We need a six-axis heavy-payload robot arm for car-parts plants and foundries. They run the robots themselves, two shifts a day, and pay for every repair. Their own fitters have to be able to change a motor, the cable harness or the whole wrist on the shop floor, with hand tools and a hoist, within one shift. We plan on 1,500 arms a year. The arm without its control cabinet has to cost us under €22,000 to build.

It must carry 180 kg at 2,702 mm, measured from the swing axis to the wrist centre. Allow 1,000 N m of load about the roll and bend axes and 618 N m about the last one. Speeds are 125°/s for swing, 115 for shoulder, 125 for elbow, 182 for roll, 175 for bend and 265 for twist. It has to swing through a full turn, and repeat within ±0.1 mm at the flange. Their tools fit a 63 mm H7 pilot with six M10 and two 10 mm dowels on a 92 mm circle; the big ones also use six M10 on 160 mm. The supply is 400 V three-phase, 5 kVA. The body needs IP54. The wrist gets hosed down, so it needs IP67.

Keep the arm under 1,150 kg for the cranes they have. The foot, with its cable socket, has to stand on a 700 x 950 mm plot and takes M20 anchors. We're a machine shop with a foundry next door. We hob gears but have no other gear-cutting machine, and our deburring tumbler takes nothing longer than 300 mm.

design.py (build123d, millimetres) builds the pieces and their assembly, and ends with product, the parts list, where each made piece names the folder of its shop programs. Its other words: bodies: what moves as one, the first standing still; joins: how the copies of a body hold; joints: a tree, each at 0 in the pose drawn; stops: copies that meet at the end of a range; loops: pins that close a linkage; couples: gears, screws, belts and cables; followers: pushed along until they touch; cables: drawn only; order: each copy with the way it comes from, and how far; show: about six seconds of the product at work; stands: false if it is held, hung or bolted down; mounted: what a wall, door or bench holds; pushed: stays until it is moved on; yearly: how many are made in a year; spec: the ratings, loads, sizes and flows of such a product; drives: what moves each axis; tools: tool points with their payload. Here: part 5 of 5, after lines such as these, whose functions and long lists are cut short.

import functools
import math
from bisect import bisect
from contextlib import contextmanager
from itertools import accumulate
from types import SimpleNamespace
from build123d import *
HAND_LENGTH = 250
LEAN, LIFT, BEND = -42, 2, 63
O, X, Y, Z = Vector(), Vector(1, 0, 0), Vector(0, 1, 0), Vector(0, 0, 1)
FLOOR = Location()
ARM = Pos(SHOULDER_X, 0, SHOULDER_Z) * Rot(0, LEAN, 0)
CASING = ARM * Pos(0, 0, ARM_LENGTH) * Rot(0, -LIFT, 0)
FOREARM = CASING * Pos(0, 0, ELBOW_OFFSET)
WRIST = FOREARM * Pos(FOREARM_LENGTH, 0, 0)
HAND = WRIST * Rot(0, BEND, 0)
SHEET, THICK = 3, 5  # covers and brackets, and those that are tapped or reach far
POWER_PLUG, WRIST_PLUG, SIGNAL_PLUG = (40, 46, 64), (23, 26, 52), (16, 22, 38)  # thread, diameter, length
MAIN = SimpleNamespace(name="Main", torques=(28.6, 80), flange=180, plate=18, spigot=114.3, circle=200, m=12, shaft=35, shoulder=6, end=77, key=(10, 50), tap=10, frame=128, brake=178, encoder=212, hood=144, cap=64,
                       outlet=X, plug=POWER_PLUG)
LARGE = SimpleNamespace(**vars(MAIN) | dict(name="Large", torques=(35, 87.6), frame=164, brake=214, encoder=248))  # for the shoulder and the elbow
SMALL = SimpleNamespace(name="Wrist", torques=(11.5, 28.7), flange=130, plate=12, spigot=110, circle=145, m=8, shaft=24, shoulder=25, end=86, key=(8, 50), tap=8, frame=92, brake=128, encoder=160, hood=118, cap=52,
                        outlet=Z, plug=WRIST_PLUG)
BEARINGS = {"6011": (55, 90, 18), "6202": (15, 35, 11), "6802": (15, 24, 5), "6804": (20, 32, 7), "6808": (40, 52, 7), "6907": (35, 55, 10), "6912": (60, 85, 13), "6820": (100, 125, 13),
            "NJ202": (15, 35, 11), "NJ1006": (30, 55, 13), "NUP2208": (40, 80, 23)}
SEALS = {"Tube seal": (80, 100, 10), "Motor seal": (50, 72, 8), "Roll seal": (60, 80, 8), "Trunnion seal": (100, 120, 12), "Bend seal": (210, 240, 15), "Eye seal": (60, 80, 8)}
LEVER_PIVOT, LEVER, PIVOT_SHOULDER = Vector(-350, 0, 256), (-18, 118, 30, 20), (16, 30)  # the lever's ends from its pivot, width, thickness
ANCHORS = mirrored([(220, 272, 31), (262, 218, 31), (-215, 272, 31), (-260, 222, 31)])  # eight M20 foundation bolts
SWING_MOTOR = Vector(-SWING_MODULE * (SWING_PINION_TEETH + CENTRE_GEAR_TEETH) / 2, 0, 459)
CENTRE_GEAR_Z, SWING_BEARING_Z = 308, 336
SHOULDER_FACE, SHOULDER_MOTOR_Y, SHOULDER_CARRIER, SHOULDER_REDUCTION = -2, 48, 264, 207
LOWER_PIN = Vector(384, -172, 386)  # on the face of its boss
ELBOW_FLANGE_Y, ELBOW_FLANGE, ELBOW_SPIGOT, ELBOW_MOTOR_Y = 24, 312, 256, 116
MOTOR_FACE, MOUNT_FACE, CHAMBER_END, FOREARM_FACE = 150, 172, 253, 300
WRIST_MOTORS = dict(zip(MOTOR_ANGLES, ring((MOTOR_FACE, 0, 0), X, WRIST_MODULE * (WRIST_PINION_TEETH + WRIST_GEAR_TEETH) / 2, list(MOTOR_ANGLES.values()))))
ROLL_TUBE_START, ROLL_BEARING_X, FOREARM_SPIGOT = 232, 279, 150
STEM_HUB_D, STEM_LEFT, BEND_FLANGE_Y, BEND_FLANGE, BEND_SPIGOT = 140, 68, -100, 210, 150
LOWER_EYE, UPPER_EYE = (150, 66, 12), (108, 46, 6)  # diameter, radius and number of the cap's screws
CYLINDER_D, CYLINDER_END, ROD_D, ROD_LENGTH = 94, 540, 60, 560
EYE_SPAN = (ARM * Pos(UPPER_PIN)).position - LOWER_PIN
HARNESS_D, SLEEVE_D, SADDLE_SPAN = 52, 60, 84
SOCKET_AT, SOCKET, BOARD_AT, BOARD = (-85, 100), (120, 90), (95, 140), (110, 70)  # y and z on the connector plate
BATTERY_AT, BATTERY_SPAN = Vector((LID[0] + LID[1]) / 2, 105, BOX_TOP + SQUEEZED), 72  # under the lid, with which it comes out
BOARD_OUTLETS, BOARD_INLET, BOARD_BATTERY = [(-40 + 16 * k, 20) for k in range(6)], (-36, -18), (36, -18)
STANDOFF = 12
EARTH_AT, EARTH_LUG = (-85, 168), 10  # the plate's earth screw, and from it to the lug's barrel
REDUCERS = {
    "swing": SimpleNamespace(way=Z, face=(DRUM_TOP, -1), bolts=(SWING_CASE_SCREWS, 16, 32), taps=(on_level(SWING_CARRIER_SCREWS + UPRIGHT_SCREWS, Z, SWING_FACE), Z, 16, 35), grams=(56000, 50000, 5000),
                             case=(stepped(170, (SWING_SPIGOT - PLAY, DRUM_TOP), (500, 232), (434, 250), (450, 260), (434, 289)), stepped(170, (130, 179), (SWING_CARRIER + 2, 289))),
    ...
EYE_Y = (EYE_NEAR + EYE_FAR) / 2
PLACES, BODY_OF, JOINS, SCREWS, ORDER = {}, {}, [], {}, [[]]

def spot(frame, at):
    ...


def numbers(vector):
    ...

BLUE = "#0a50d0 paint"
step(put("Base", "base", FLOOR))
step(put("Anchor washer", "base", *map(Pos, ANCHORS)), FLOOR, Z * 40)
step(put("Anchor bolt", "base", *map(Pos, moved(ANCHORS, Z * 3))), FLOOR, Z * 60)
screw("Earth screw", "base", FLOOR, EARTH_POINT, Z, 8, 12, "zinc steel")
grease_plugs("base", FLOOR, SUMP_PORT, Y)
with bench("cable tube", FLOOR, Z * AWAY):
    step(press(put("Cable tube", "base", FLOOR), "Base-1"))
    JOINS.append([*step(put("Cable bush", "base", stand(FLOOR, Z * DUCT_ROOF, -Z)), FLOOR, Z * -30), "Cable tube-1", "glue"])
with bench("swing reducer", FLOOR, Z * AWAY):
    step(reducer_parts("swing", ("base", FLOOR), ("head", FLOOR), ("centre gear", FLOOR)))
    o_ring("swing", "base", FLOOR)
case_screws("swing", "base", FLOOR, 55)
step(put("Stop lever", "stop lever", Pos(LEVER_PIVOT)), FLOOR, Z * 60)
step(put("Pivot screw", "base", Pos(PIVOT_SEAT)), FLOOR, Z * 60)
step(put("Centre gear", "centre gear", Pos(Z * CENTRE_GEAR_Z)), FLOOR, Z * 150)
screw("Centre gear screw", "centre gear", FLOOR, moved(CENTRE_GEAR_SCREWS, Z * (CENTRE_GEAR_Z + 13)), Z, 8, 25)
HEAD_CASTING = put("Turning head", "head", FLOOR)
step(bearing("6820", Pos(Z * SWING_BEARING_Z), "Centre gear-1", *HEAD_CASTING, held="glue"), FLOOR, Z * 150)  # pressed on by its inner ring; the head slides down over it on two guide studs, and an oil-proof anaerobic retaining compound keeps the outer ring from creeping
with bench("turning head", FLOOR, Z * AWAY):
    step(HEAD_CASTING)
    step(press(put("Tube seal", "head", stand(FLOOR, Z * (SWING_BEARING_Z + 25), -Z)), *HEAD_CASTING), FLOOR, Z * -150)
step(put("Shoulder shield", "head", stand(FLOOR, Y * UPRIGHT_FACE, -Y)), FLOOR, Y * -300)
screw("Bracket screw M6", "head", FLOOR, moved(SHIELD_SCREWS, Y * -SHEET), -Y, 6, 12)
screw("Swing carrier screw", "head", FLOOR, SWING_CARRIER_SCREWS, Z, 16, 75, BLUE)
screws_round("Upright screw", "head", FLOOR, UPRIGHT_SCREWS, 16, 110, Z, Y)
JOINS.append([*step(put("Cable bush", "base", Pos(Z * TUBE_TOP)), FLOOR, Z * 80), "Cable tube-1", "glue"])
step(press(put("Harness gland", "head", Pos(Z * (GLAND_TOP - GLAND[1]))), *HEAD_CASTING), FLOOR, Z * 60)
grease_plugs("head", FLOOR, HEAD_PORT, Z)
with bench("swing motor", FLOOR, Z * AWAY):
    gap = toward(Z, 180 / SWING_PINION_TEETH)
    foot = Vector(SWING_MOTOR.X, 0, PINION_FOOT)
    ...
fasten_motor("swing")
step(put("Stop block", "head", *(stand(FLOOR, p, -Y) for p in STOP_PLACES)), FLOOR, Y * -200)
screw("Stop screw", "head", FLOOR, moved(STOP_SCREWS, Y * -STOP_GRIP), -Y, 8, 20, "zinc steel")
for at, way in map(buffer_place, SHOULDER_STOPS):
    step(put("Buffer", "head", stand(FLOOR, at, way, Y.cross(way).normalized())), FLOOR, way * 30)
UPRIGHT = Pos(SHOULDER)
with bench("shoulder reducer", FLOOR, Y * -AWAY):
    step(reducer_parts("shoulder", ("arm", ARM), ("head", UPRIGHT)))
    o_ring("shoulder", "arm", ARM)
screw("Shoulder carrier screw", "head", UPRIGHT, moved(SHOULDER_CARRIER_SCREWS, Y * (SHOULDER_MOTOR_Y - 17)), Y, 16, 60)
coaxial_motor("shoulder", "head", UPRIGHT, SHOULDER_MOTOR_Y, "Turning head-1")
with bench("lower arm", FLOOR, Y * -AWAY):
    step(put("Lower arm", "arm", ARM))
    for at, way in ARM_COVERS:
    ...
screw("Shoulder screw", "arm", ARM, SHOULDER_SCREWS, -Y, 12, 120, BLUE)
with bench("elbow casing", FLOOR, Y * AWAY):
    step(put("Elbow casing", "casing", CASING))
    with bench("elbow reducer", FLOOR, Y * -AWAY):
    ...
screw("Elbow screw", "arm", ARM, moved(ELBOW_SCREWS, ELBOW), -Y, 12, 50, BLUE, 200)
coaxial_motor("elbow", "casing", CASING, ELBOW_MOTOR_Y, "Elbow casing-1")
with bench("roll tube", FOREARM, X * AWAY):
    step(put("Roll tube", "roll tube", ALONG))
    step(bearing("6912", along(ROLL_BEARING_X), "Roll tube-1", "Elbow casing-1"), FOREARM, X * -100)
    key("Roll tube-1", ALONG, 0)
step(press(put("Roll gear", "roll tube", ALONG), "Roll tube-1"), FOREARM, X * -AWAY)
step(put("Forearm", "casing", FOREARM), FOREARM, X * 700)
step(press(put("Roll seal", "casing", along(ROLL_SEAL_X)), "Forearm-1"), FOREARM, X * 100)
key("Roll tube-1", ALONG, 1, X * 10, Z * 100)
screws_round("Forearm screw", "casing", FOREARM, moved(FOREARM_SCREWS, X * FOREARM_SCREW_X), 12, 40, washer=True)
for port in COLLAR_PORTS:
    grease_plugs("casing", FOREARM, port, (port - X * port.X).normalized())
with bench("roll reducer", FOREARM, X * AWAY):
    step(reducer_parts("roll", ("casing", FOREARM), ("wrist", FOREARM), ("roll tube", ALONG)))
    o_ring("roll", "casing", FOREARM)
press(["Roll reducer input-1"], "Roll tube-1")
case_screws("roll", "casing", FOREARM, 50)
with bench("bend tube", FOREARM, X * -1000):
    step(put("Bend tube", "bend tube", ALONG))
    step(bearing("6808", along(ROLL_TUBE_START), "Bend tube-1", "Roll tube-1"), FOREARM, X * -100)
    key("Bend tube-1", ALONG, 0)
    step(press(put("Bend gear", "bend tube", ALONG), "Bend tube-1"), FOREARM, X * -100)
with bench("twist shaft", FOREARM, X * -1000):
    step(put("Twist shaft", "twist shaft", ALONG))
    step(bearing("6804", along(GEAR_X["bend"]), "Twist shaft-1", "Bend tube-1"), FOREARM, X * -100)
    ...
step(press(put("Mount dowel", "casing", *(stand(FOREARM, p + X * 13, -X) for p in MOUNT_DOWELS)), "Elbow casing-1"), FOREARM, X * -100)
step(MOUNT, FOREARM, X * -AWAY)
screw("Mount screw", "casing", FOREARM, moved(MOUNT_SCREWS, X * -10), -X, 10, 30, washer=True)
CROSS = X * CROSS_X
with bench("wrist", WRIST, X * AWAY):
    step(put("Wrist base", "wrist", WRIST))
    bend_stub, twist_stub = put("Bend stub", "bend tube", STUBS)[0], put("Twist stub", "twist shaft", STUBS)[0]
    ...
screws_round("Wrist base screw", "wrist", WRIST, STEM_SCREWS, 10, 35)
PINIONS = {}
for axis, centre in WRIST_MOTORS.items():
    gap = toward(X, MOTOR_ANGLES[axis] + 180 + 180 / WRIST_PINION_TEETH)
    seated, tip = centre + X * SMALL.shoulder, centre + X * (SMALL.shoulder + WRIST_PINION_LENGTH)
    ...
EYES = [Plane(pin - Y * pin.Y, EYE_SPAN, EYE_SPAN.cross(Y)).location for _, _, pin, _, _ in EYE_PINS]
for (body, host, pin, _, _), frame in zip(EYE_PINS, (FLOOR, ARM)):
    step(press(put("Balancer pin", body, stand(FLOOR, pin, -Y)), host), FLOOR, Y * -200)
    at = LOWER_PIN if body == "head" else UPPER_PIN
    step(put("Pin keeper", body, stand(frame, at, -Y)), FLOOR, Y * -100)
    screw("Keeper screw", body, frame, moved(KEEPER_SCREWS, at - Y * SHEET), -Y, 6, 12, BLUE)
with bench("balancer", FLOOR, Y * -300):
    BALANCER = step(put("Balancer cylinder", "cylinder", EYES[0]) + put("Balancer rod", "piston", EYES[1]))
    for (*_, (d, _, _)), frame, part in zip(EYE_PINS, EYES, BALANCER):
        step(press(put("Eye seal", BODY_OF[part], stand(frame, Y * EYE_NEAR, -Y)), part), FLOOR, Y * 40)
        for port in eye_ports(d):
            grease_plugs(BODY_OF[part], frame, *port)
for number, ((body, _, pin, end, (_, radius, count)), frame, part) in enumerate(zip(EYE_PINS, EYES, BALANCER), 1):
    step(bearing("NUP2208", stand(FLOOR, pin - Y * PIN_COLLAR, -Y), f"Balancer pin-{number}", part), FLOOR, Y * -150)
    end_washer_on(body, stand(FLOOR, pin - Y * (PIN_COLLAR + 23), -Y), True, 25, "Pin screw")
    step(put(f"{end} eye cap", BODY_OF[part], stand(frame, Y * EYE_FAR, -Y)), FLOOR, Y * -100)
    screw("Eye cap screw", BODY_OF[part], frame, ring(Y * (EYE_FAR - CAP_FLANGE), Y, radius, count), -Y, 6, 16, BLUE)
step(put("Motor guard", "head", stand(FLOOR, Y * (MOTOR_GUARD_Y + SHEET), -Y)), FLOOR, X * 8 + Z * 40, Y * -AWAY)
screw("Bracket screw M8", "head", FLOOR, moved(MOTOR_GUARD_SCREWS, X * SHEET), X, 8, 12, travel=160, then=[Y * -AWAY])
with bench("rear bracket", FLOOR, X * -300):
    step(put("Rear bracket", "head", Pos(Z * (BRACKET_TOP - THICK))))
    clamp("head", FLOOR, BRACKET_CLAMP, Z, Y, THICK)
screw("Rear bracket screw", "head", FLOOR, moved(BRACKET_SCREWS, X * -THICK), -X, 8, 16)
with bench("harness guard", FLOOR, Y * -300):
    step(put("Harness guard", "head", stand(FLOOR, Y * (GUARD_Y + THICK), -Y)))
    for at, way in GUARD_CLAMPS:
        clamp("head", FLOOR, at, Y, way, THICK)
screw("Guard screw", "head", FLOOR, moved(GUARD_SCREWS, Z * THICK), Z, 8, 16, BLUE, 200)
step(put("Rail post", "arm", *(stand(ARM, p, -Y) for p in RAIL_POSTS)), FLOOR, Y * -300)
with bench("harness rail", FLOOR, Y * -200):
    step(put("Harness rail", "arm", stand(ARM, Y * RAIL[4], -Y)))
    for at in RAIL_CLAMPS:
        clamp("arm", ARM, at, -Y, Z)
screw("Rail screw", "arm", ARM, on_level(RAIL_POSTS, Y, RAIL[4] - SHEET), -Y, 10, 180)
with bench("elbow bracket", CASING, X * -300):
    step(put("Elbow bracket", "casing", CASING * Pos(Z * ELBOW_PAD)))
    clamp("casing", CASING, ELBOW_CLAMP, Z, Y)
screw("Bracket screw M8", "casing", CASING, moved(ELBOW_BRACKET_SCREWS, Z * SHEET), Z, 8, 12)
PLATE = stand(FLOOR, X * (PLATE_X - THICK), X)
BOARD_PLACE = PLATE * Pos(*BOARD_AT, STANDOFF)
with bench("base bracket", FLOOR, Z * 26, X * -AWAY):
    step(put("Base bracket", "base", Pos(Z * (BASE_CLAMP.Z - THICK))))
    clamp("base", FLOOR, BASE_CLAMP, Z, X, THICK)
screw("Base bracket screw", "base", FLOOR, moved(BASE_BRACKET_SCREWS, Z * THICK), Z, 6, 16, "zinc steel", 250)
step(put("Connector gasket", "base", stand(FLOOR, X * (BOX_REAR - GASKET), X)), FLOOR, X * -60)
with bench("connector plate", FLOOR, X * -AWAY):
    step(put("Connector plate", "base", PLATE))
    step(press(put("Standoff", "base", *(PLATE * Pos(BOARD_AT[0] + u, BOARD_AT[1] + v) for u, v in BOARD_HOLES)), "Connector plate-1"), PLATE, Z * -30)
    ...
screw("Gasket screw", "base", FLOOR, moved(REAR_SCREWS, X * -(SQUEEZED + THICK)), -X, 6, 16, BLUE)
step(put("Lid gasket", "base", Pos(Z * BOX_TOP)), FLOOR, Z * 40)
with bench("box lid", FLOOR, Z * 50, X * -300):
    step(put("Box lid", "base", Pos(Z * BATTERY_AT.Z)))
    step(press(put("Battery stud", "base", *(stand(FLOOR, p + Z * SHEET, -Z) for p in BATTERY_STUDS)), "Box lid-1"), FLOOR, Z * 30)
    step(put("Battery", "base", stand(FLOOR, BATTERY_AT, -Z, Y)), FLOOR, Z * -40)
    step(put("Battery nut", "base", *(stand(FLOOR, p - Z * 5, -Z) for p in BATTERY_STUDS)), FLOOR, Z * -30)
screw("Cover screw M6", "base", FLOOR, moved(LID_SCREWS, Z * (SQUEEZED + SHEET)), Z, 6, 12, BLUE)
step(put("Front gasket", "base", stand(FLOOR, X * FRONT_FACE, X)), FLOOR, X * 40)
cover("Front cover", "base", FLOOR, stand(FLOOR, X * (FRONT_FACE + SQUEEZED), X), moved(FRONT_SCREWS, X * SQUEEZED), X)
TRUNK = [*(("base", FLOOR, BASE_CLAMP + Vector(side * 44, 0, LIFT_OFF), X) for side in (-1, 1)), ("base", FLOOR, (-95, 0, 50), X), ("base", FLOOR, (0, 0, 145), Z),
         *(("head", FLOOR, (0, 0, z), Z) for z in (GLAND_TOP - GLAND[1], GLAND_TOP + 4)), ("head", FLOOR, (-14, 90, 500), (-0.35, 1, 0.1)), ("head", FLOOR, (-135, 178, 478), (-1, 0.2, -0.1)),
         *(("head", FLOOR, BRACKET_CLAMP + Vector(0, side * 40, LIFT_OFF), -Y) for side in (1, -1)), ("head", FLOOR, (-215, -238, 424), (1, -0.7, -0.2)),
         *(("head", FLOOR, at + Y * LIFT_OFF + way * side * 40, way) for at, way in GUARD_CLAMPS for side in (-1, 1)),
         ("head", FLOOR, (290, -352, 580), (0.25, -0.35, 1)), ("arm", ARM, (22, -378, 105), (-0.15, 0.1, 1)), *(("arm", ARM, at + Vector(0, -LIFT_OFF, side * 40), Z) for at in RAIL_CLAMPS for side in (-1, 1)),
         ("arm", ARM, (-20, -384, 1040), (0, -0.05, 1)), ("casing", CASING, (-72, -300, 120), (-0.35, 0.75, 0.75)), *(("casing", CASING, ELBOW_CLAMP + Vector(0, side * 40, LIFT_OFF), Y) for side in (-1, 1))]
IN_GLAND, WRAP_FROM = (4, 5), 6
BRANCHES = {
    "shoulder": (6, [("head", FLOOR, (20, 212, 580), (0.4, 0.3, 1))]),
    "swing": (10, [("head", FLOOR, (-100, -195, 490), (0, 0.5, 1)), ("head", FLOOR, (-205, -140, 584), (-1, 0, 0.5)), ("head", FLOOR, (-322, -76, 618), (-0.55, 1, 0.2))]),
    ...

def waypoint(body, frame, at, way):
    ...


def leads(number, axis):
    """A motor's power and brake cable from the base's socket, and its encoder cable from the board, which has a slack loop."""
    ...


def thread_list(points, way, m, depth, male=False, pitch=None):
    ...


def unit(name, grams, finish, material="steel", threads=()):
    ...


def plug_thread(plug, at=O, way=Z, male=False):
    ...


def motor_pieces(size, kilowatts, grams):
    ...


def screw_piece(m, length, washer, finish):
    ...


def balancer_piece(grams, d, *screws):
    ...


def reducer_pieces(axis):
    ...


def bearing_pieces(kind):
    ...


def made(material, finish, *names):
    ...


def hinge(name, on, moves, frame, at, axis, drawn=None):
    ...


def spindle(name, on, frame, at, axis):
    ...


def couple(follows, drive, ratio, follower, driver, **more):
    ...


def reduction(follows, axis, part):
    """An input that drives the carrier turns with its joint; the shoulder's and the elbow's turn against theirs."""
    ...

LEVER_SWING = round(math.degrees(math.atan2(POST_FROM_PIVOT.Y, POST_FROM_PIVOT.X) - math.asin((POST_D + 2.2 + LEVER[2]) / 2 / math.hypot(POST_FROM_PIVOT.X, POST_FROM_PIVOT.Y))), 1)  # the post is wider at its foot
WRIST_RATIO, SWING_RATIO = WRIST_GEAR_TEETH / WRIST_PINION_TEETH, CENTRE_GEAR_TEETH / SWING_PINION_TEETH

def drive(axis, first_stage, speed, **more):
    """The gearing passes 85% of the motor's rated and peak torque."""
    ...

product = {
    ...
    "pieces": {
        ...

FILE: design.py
        **made("steel C45", "#a88a14 yellow zinc", "Tool flange", "Stop block"),
        **made("alloy steel 42CrMo4", "zinc steel", "Stop lever"),  # quenched and tempered
        **made("steel C45", BLUE, "Lower eye cap", "Upper eye cap"),
        **made("mild steel S235", BLUE, "Connector plate"),
        **made("steel DC01", BLUE, "Box lid", "Front cover", "Gear cover", "Arm core cover", "Casing core cover"),
        **made("structural steel S355", "#222222 paint", "Harness guard", "Motor guard", "Shoulder shield", "Harness rail", "Elbow bracket"),
        **made("structural steel S355", "zinc steel", "Rear bracket", "Base bracket", "Bearing retainer", "Pin keeper"),
        **made("rubber NBR", "black rubber", "Connector gasket", "Lid gasket", "Front gasket", "Gear gasket"),
        **made("FR4", "green", "Encoder board"),
        **motor_pieces(MAIN, 4.5, (13500, 6500, 3400, 600)),
        **motor_pieces(LARGE, 5.5, (16500, 8000, 3400, 600)),
        **motor_pieces(SMALL, 1.8, (4900, 2000, 1200, 300)),
        **{name: piece for axis in REDUCERS for name, piece in reducer_pieces(axis).items()},
        **{name: piece for kind in BEARINGS for name, piece in bearing_pieces(kind).items()},
        **{name: unit(f"rotary shaft seal {d} x {outside} x {width}, type A, nbr", round(0.0017 * (outside**2 - d**2) * width), "black rubber", "rubber") for name, (d, outside, width) in SEALS.items()},
        **{name: screw_piece(*sizes) for name, sizes in SCREWS.items()},
        **{f"Key {length}": unit(f"parallel key DIN6885 A 5 x 5 x {length}, steel C45", round(0.18 * length, 1), "bright steel", "steel C45") for length in (12, 16, 20)},
        "Balancer cylinder": balancer_piece(22000, *LOWER_EYE),
        "Balancer rod": balancer_piece(11000, *UPPER_EYE),
        "Power plug": unit("keyed motor power and brake plug M40, 6 pins, 630 V 75 A", 260, "black plastic", "aluminium", plug_thread(POWER_PLUG)),
        "Wrist power plug": unit("keyed motor power and brake plug M23, 6 pins, 630 V 30 A", 70, "black plastic", "aluminium", plug_thread(WRIST_PLUG)),
        "Signal plug": unit("keyed encoder plug, 10 pins, 5 V", 25, "black plastic", "aluminium", plug_thread(SIGNAL_PLUG)),
        "Base socket": unit("keyed heavy-duty connector with flange gasket, 690 V, 9 pins 70 A, 9 pins 40 A, 36 pins 10 A and earth", 760, "grey paint", "aluminium"),
        "Harness gland": unit("slit rubber cable entry plug for an 82 bore, twelve cables, IP65", 120, "black rubber", "rubber"),
        "Buffer": unit("polyurethane stop buffer 40 x 10 on a steel plate with stud M8", 38, BLUE, "rubber", thread_list(O, Z, 8, 12, True)),
        "Pivot screw": unit("shoulder screw 16 x 30, M12, ISO 7379, 12.9", 92, "blackened steel", threads=thread_list(O, Z, 12, 18, True)),
        "Bend shim": unit("shim ring 28 x 40 x 0.5, steel, DIN 988", 2.5, "steel"),
        "Twist shim": unit("shim ring 15 x 21 x 0.5, steel, DIN 988", 0.7, "steel"),
        "Battery": unit("lithium encoder battery pack 3.6 V 5 Ah with protection, in its holder", 70, "black plastic", "ABS"),
        "Grease plug": unit("screw plug DIN906 M10x1, steel, hexagon socket 5", 4, "blackened steel", threads=thread_list(O, Z, 10, 8, True, 1)),
        "Saddle": unit("pipe saddle clip 60 mm", 75, "zinc steel"),
        "Clamp sleeve": unit("rubber cable sleeve 52 x 60 x 76", 65, "black rubber", "rubber"),
        "Anchor bolt": unit("foundation bolt M20, class 12.9, drawn down to the floor", 230, "blackened steel"),  # it goes on into the foundation
        "Cable bush": unit("rubber cable bush for a 70 bore", 16, "black rubber", "rubber"),
        "Earth lug": unit("flag ring terminal M5, 6 mm2, tinned copper", 3, "bright steel", "copper"),
        "Bend dowel": unit("diamond locating pin 12 x 24, shank p6, head g6, hardened and ground", 18, "ground steel"),
        "Anchor washer": {"bought": "ISO7089 M20"},
        "Saddle nut": {"bought": "ISO7040 M6"},
        "Battery nut": {"bought": "ISO10511 M4"},
        "Battery stud": {"bought": "STUD M4x16"},
        "Mount dowel": {"bought": "ISO2338 8x24"},
        "Standoff": {"bought": f"STANDOFF M3x{STANDOFF}"},
    },
    "bodies": {body: [copy for copy in BODY_OF if BODY_OF[copy] == body] for body in dict.fromkeys(BODY_OF.values())},
    "joins": JOINS,
    "joints": [
        hinge("swing", "base", "head", FLOOR, Z * 250, Z, 0),
        hinge("shoulder", "head", "arm", ARM, Y * -60, Y, LEAN),
        hinge("elbow", "arm", "casing", CASING, Y * 20, -Y, LIFT),
        hinge("roll", "casing", "wrist", FOREARM, X * 950, X, 0),
        hinge("bend", "wrist", "hand", WRIST, O, Y, BEND),
        hinge("twist", "hand", "flange", HAND, X * 190, X, 0),
        spindle("centre gear", "head", FLOOR, Z * SWING_BEARING_Z, Z),
        spindle("swing rotor", "head", FLOOR, SWING_MOTOR, Z),
        spindle("shoulder rotor", "head", UPRIGHT, Y * SHOULDER_MOTOR_Y, Y),
        spindle("elbow rotor", "casing", CASING, Y * ELBOW_MOTOR_Y, -Y),
        *(spindle(f"{axis} rotor", "casing", FOREARM, centre, X) for axis, centre in WRIST_MOTORS.items()),
        spindle("roll tube", "casing", FOREARM, X * ROLL_BEARING_X, X),
        spindle("bend tube", "casing", FOREARM, X * ROLL_TUBE_START, X),
        spindle("twist shaft", "casing", FOREARM, X * MOUNT_FACE, X),
        spindle("bend input", "wrist", WRIST, Y * BEND_FLANGE_Y, Y),
        spindle("axle shaft", "hand", HAND, Y * STEM_LEFT, Y),
        spindle("cross shaft", "hand", HAND, CROSS + Y * STEM_LEFT, Y),
        spindle("twist input", "hand", HAND, X * 170, X),
        hinge("balancer", "head", "cylinder", FLOOR, Vector(LOWER_PIN.X, EYE_Y, LOWER_PIN.Z), Y),
        {"name": "stroke", "type": "slide", "on": "cylinder", "moves": "piston", "at": numbers(spot(EYES[0], Vector(CYLINDER_END, EYE_Y, 0))), "axis": numbers(EYE_SPAN.normalized()),
         "range": [round(750 - EYE_SPAN.length), round(1000 - EYE_SPAN.length)]},
        {**spindle("stop lever", "base", FLOOR, LEVER_PIVOT, Z), "range": [-LEVER_SWING, LEVER_SWING]},
    ],
    # Past the controller's range, the swing is stopped at 182 degrees each way by the lever, the shoulder at 77 and -61 by its buffers, and the elbow at 91 and -87 by its own
    "followers": [{"joint": "stop lever", "between": ["Stop lever-1", "Turning head-1"], "pushed": True}],
    "stops": [{"joint": "stop lever", "at": side * LEVER_SWING, "between": ["Stop lever-1", "Base-1"]} for side in (-1, 1)],
    "loops": [{"between": ["piston", "arm"], "at": numbers(spot(EYES[1], Y * EYE_Y)), "axis": [0, 1, 0]}],
    "couples": [
        reduction("centre gear", "swing", "carrier"),
        couple("swing rotor", "centre gear", -SWING_RATIO, "Swing pinion-1", "Centre gear-1"),
        reduction("shoulder rotor", "shoulder", "case"),
        reduction("elbow rotor", "elbow", "case"),
        reduction("roll tube", "roll", "carrier"),
        reduction("bend input", "bend", "carrier"),
        reduction("twist input", "twist", "carrier"),
        couple("cross shaft", "twist input", -1, "Twist mitre-2", "Twist mitre-3"),
        couple("axle shaft", "cross shaft", -1, "Transfer gear-1", "Transfer gear-2"),
        # The wrist is a differential: to hold bend and twist, the drives also turn the bend tube once for each turn of roll, and the twist shaft once for each of roll and of bend. Only each shaft's own axis is listed
        couple("bend tube", "bend input", -1, "Bend mitre-1", "Bend mitre-2"),
        couple("twist shaft", "axle shaft", 1, "Twist mitre-1", "Twist mitre-4"),
        *(couple(f"{axis} rotor", shaft, -WRIST_RATIO, PINIONS[axis], f"{axis.capitalize()} gear-1") for axis, shaft in (("roll", "roll tube"), ("bend", "bend tube"), ("twist", "twist shaft"))),
    ],
    "drives": [drive("swing", SWING_RATIO, 125), drive("shoulder", 1, 115), drive("elbow", 1, 125), drive("roll", WRIST_RATIO, 182),
               drive("bend", WRIST_RATIO, 175, **{"with": "roll"}), drive("twist", WRIST_RATIO, 265, **{"with": "bend"})],  # the twist motor turns with roll too
    "tools": [{"on": "Tool flange-1", "at": numbers(spot(HAND, X * HAND_LENGTH)), "payload_kg": 180}],
    # Supply, 5 kVA, all from the cabinet through the base socket:
    #   400 V three-phase from six drives, each with its earth core: 20.5 A (52 A peak) to the shoulder's and the elbow's motor and 16 A (45 A peak) to the swing's,
    #   by 70 A pins, a 16 mm cable of 6 mm2 and a 75 A plug; 8.4 A (21 A peak) to each wrist motor, by 40 A pins, an 11 mm cable of 1.5 mm2 and a 30 A plug
    #   24 V, 5 A from the cabinet's brake outputs to the six brakes, in the same cables; they close without power
    #   24 V, 0.3 A to the encoder board, which gives 5 V, 0.7 A to the six encoders by their 7 mm cables and signal plugs; their data pairs run on to the socket
    #   3.6 V, 0.3 mA from the battery through the board, so that the encoders keep count with the power off
    #   Earth from the socket to its own screw on the connector plate, and from the plant to the screw on the base's foot
    #   The fuses, stop buttons, contactors and drives are in the cabinet, and cut the drives and the brakes' supply there
    "cables": [
        *({"d": HARNESS_D, "finish": "#d9dbda plastic", "through": [waypoint(*p) for p in part]} for part in (TRUNK[:2], TRUNK[WRAP_FROM:])),  # spiral wrap round the twelve leads, drawn smooth
        {"d": 4, "finish": "#5f9a1e plastic", "through": [waypoint("base", PLATE, (SOCKET_AT[0], SOCKET_AT[1] + 26, 16), Z), waypoint("base", PLATE, (EARTH_AT[0], EARTH_AT[1] - EARTH_LUG, THICK + 10), -Z)]},
        *(cable for number, axis in enumerate(BRANCHES) for cable in leads(number, axis)),
        {"d": 7, "finish": "grey plastic", "through": [waypoint("base", PLATE, (SOCKET_AT[0] + 42, SOCKET_AT[1] + 26, 16), Z), waypoint("base", PLATE, (8, 118, 58), X), waypoint("base", BOARD_PLACE, (*BOARD_INLET, 8), -Z)]},
        *({"d": 1.5, "finish": f"{colour} plastic", "through": [waypoint("base", FLOOR, BATTERY_AT + Vector(0, 4 * pole, -20), -Z), waypoint("base", FLOOR, (-385, 185 + 2 * pole, 130), -Z),
                                                                    waypoint("base", FLOOR, (-420, 175 + 2 * pole, 50), -X), waypoint("base", BOARD_PLACE, Vector(*BOARD_BATTERY, 8) + X * pole, -Z)]}
          for colour, pole in (("red", -1), ("black", 1))),  # long enough for the lid to be lifted off
    ],
    "order": ORDER[0],
    "show": [
        {"move": {"swing": -50, "shoulder": 75, "elbow": -15, "bend": 15}, "seconds": 1.6},
        {"move": {"twist": 180}, "seconds": 0.8},
        {"move": {"swing": 0, "shoulder": 35, "elbow": 20, "roll": 90, "bend": -60}, "seconds": 1.0},
        {"move": {"swing": 70, "shoulder": 70, "elbow": -25, "roll": 0, "bend": 0, "twist": -90}, "seconds": 1.3},
        {"move": {"swing": 0, "shoulder": 0, "elbow": 0, "twist": 0}, "seconds": 1.3},
    ],
    "stands": False,
    "mounted": ["Base-1", *(f"Anchor bolt-{k + 1}" for k in range(len(ANCHORS)))],
    "spec": {"grams": 1020000, "volts": 400, "watts": 5000, "ip": 54, "mates": [["Tool flange-1", "PCD 160"], ["Tool flange-1", "PCD 92"]],
             "loads": [{"on": "Tool flange-1", "newtons": 1766, "way": [0, 0, -1]}, *({"joint": axis, "newton_metres": moment} for axis, moment in (("roll", 1000), ("bend", 1000), ("twist", 618)))]},  # the wrist is sealed to IP67
}
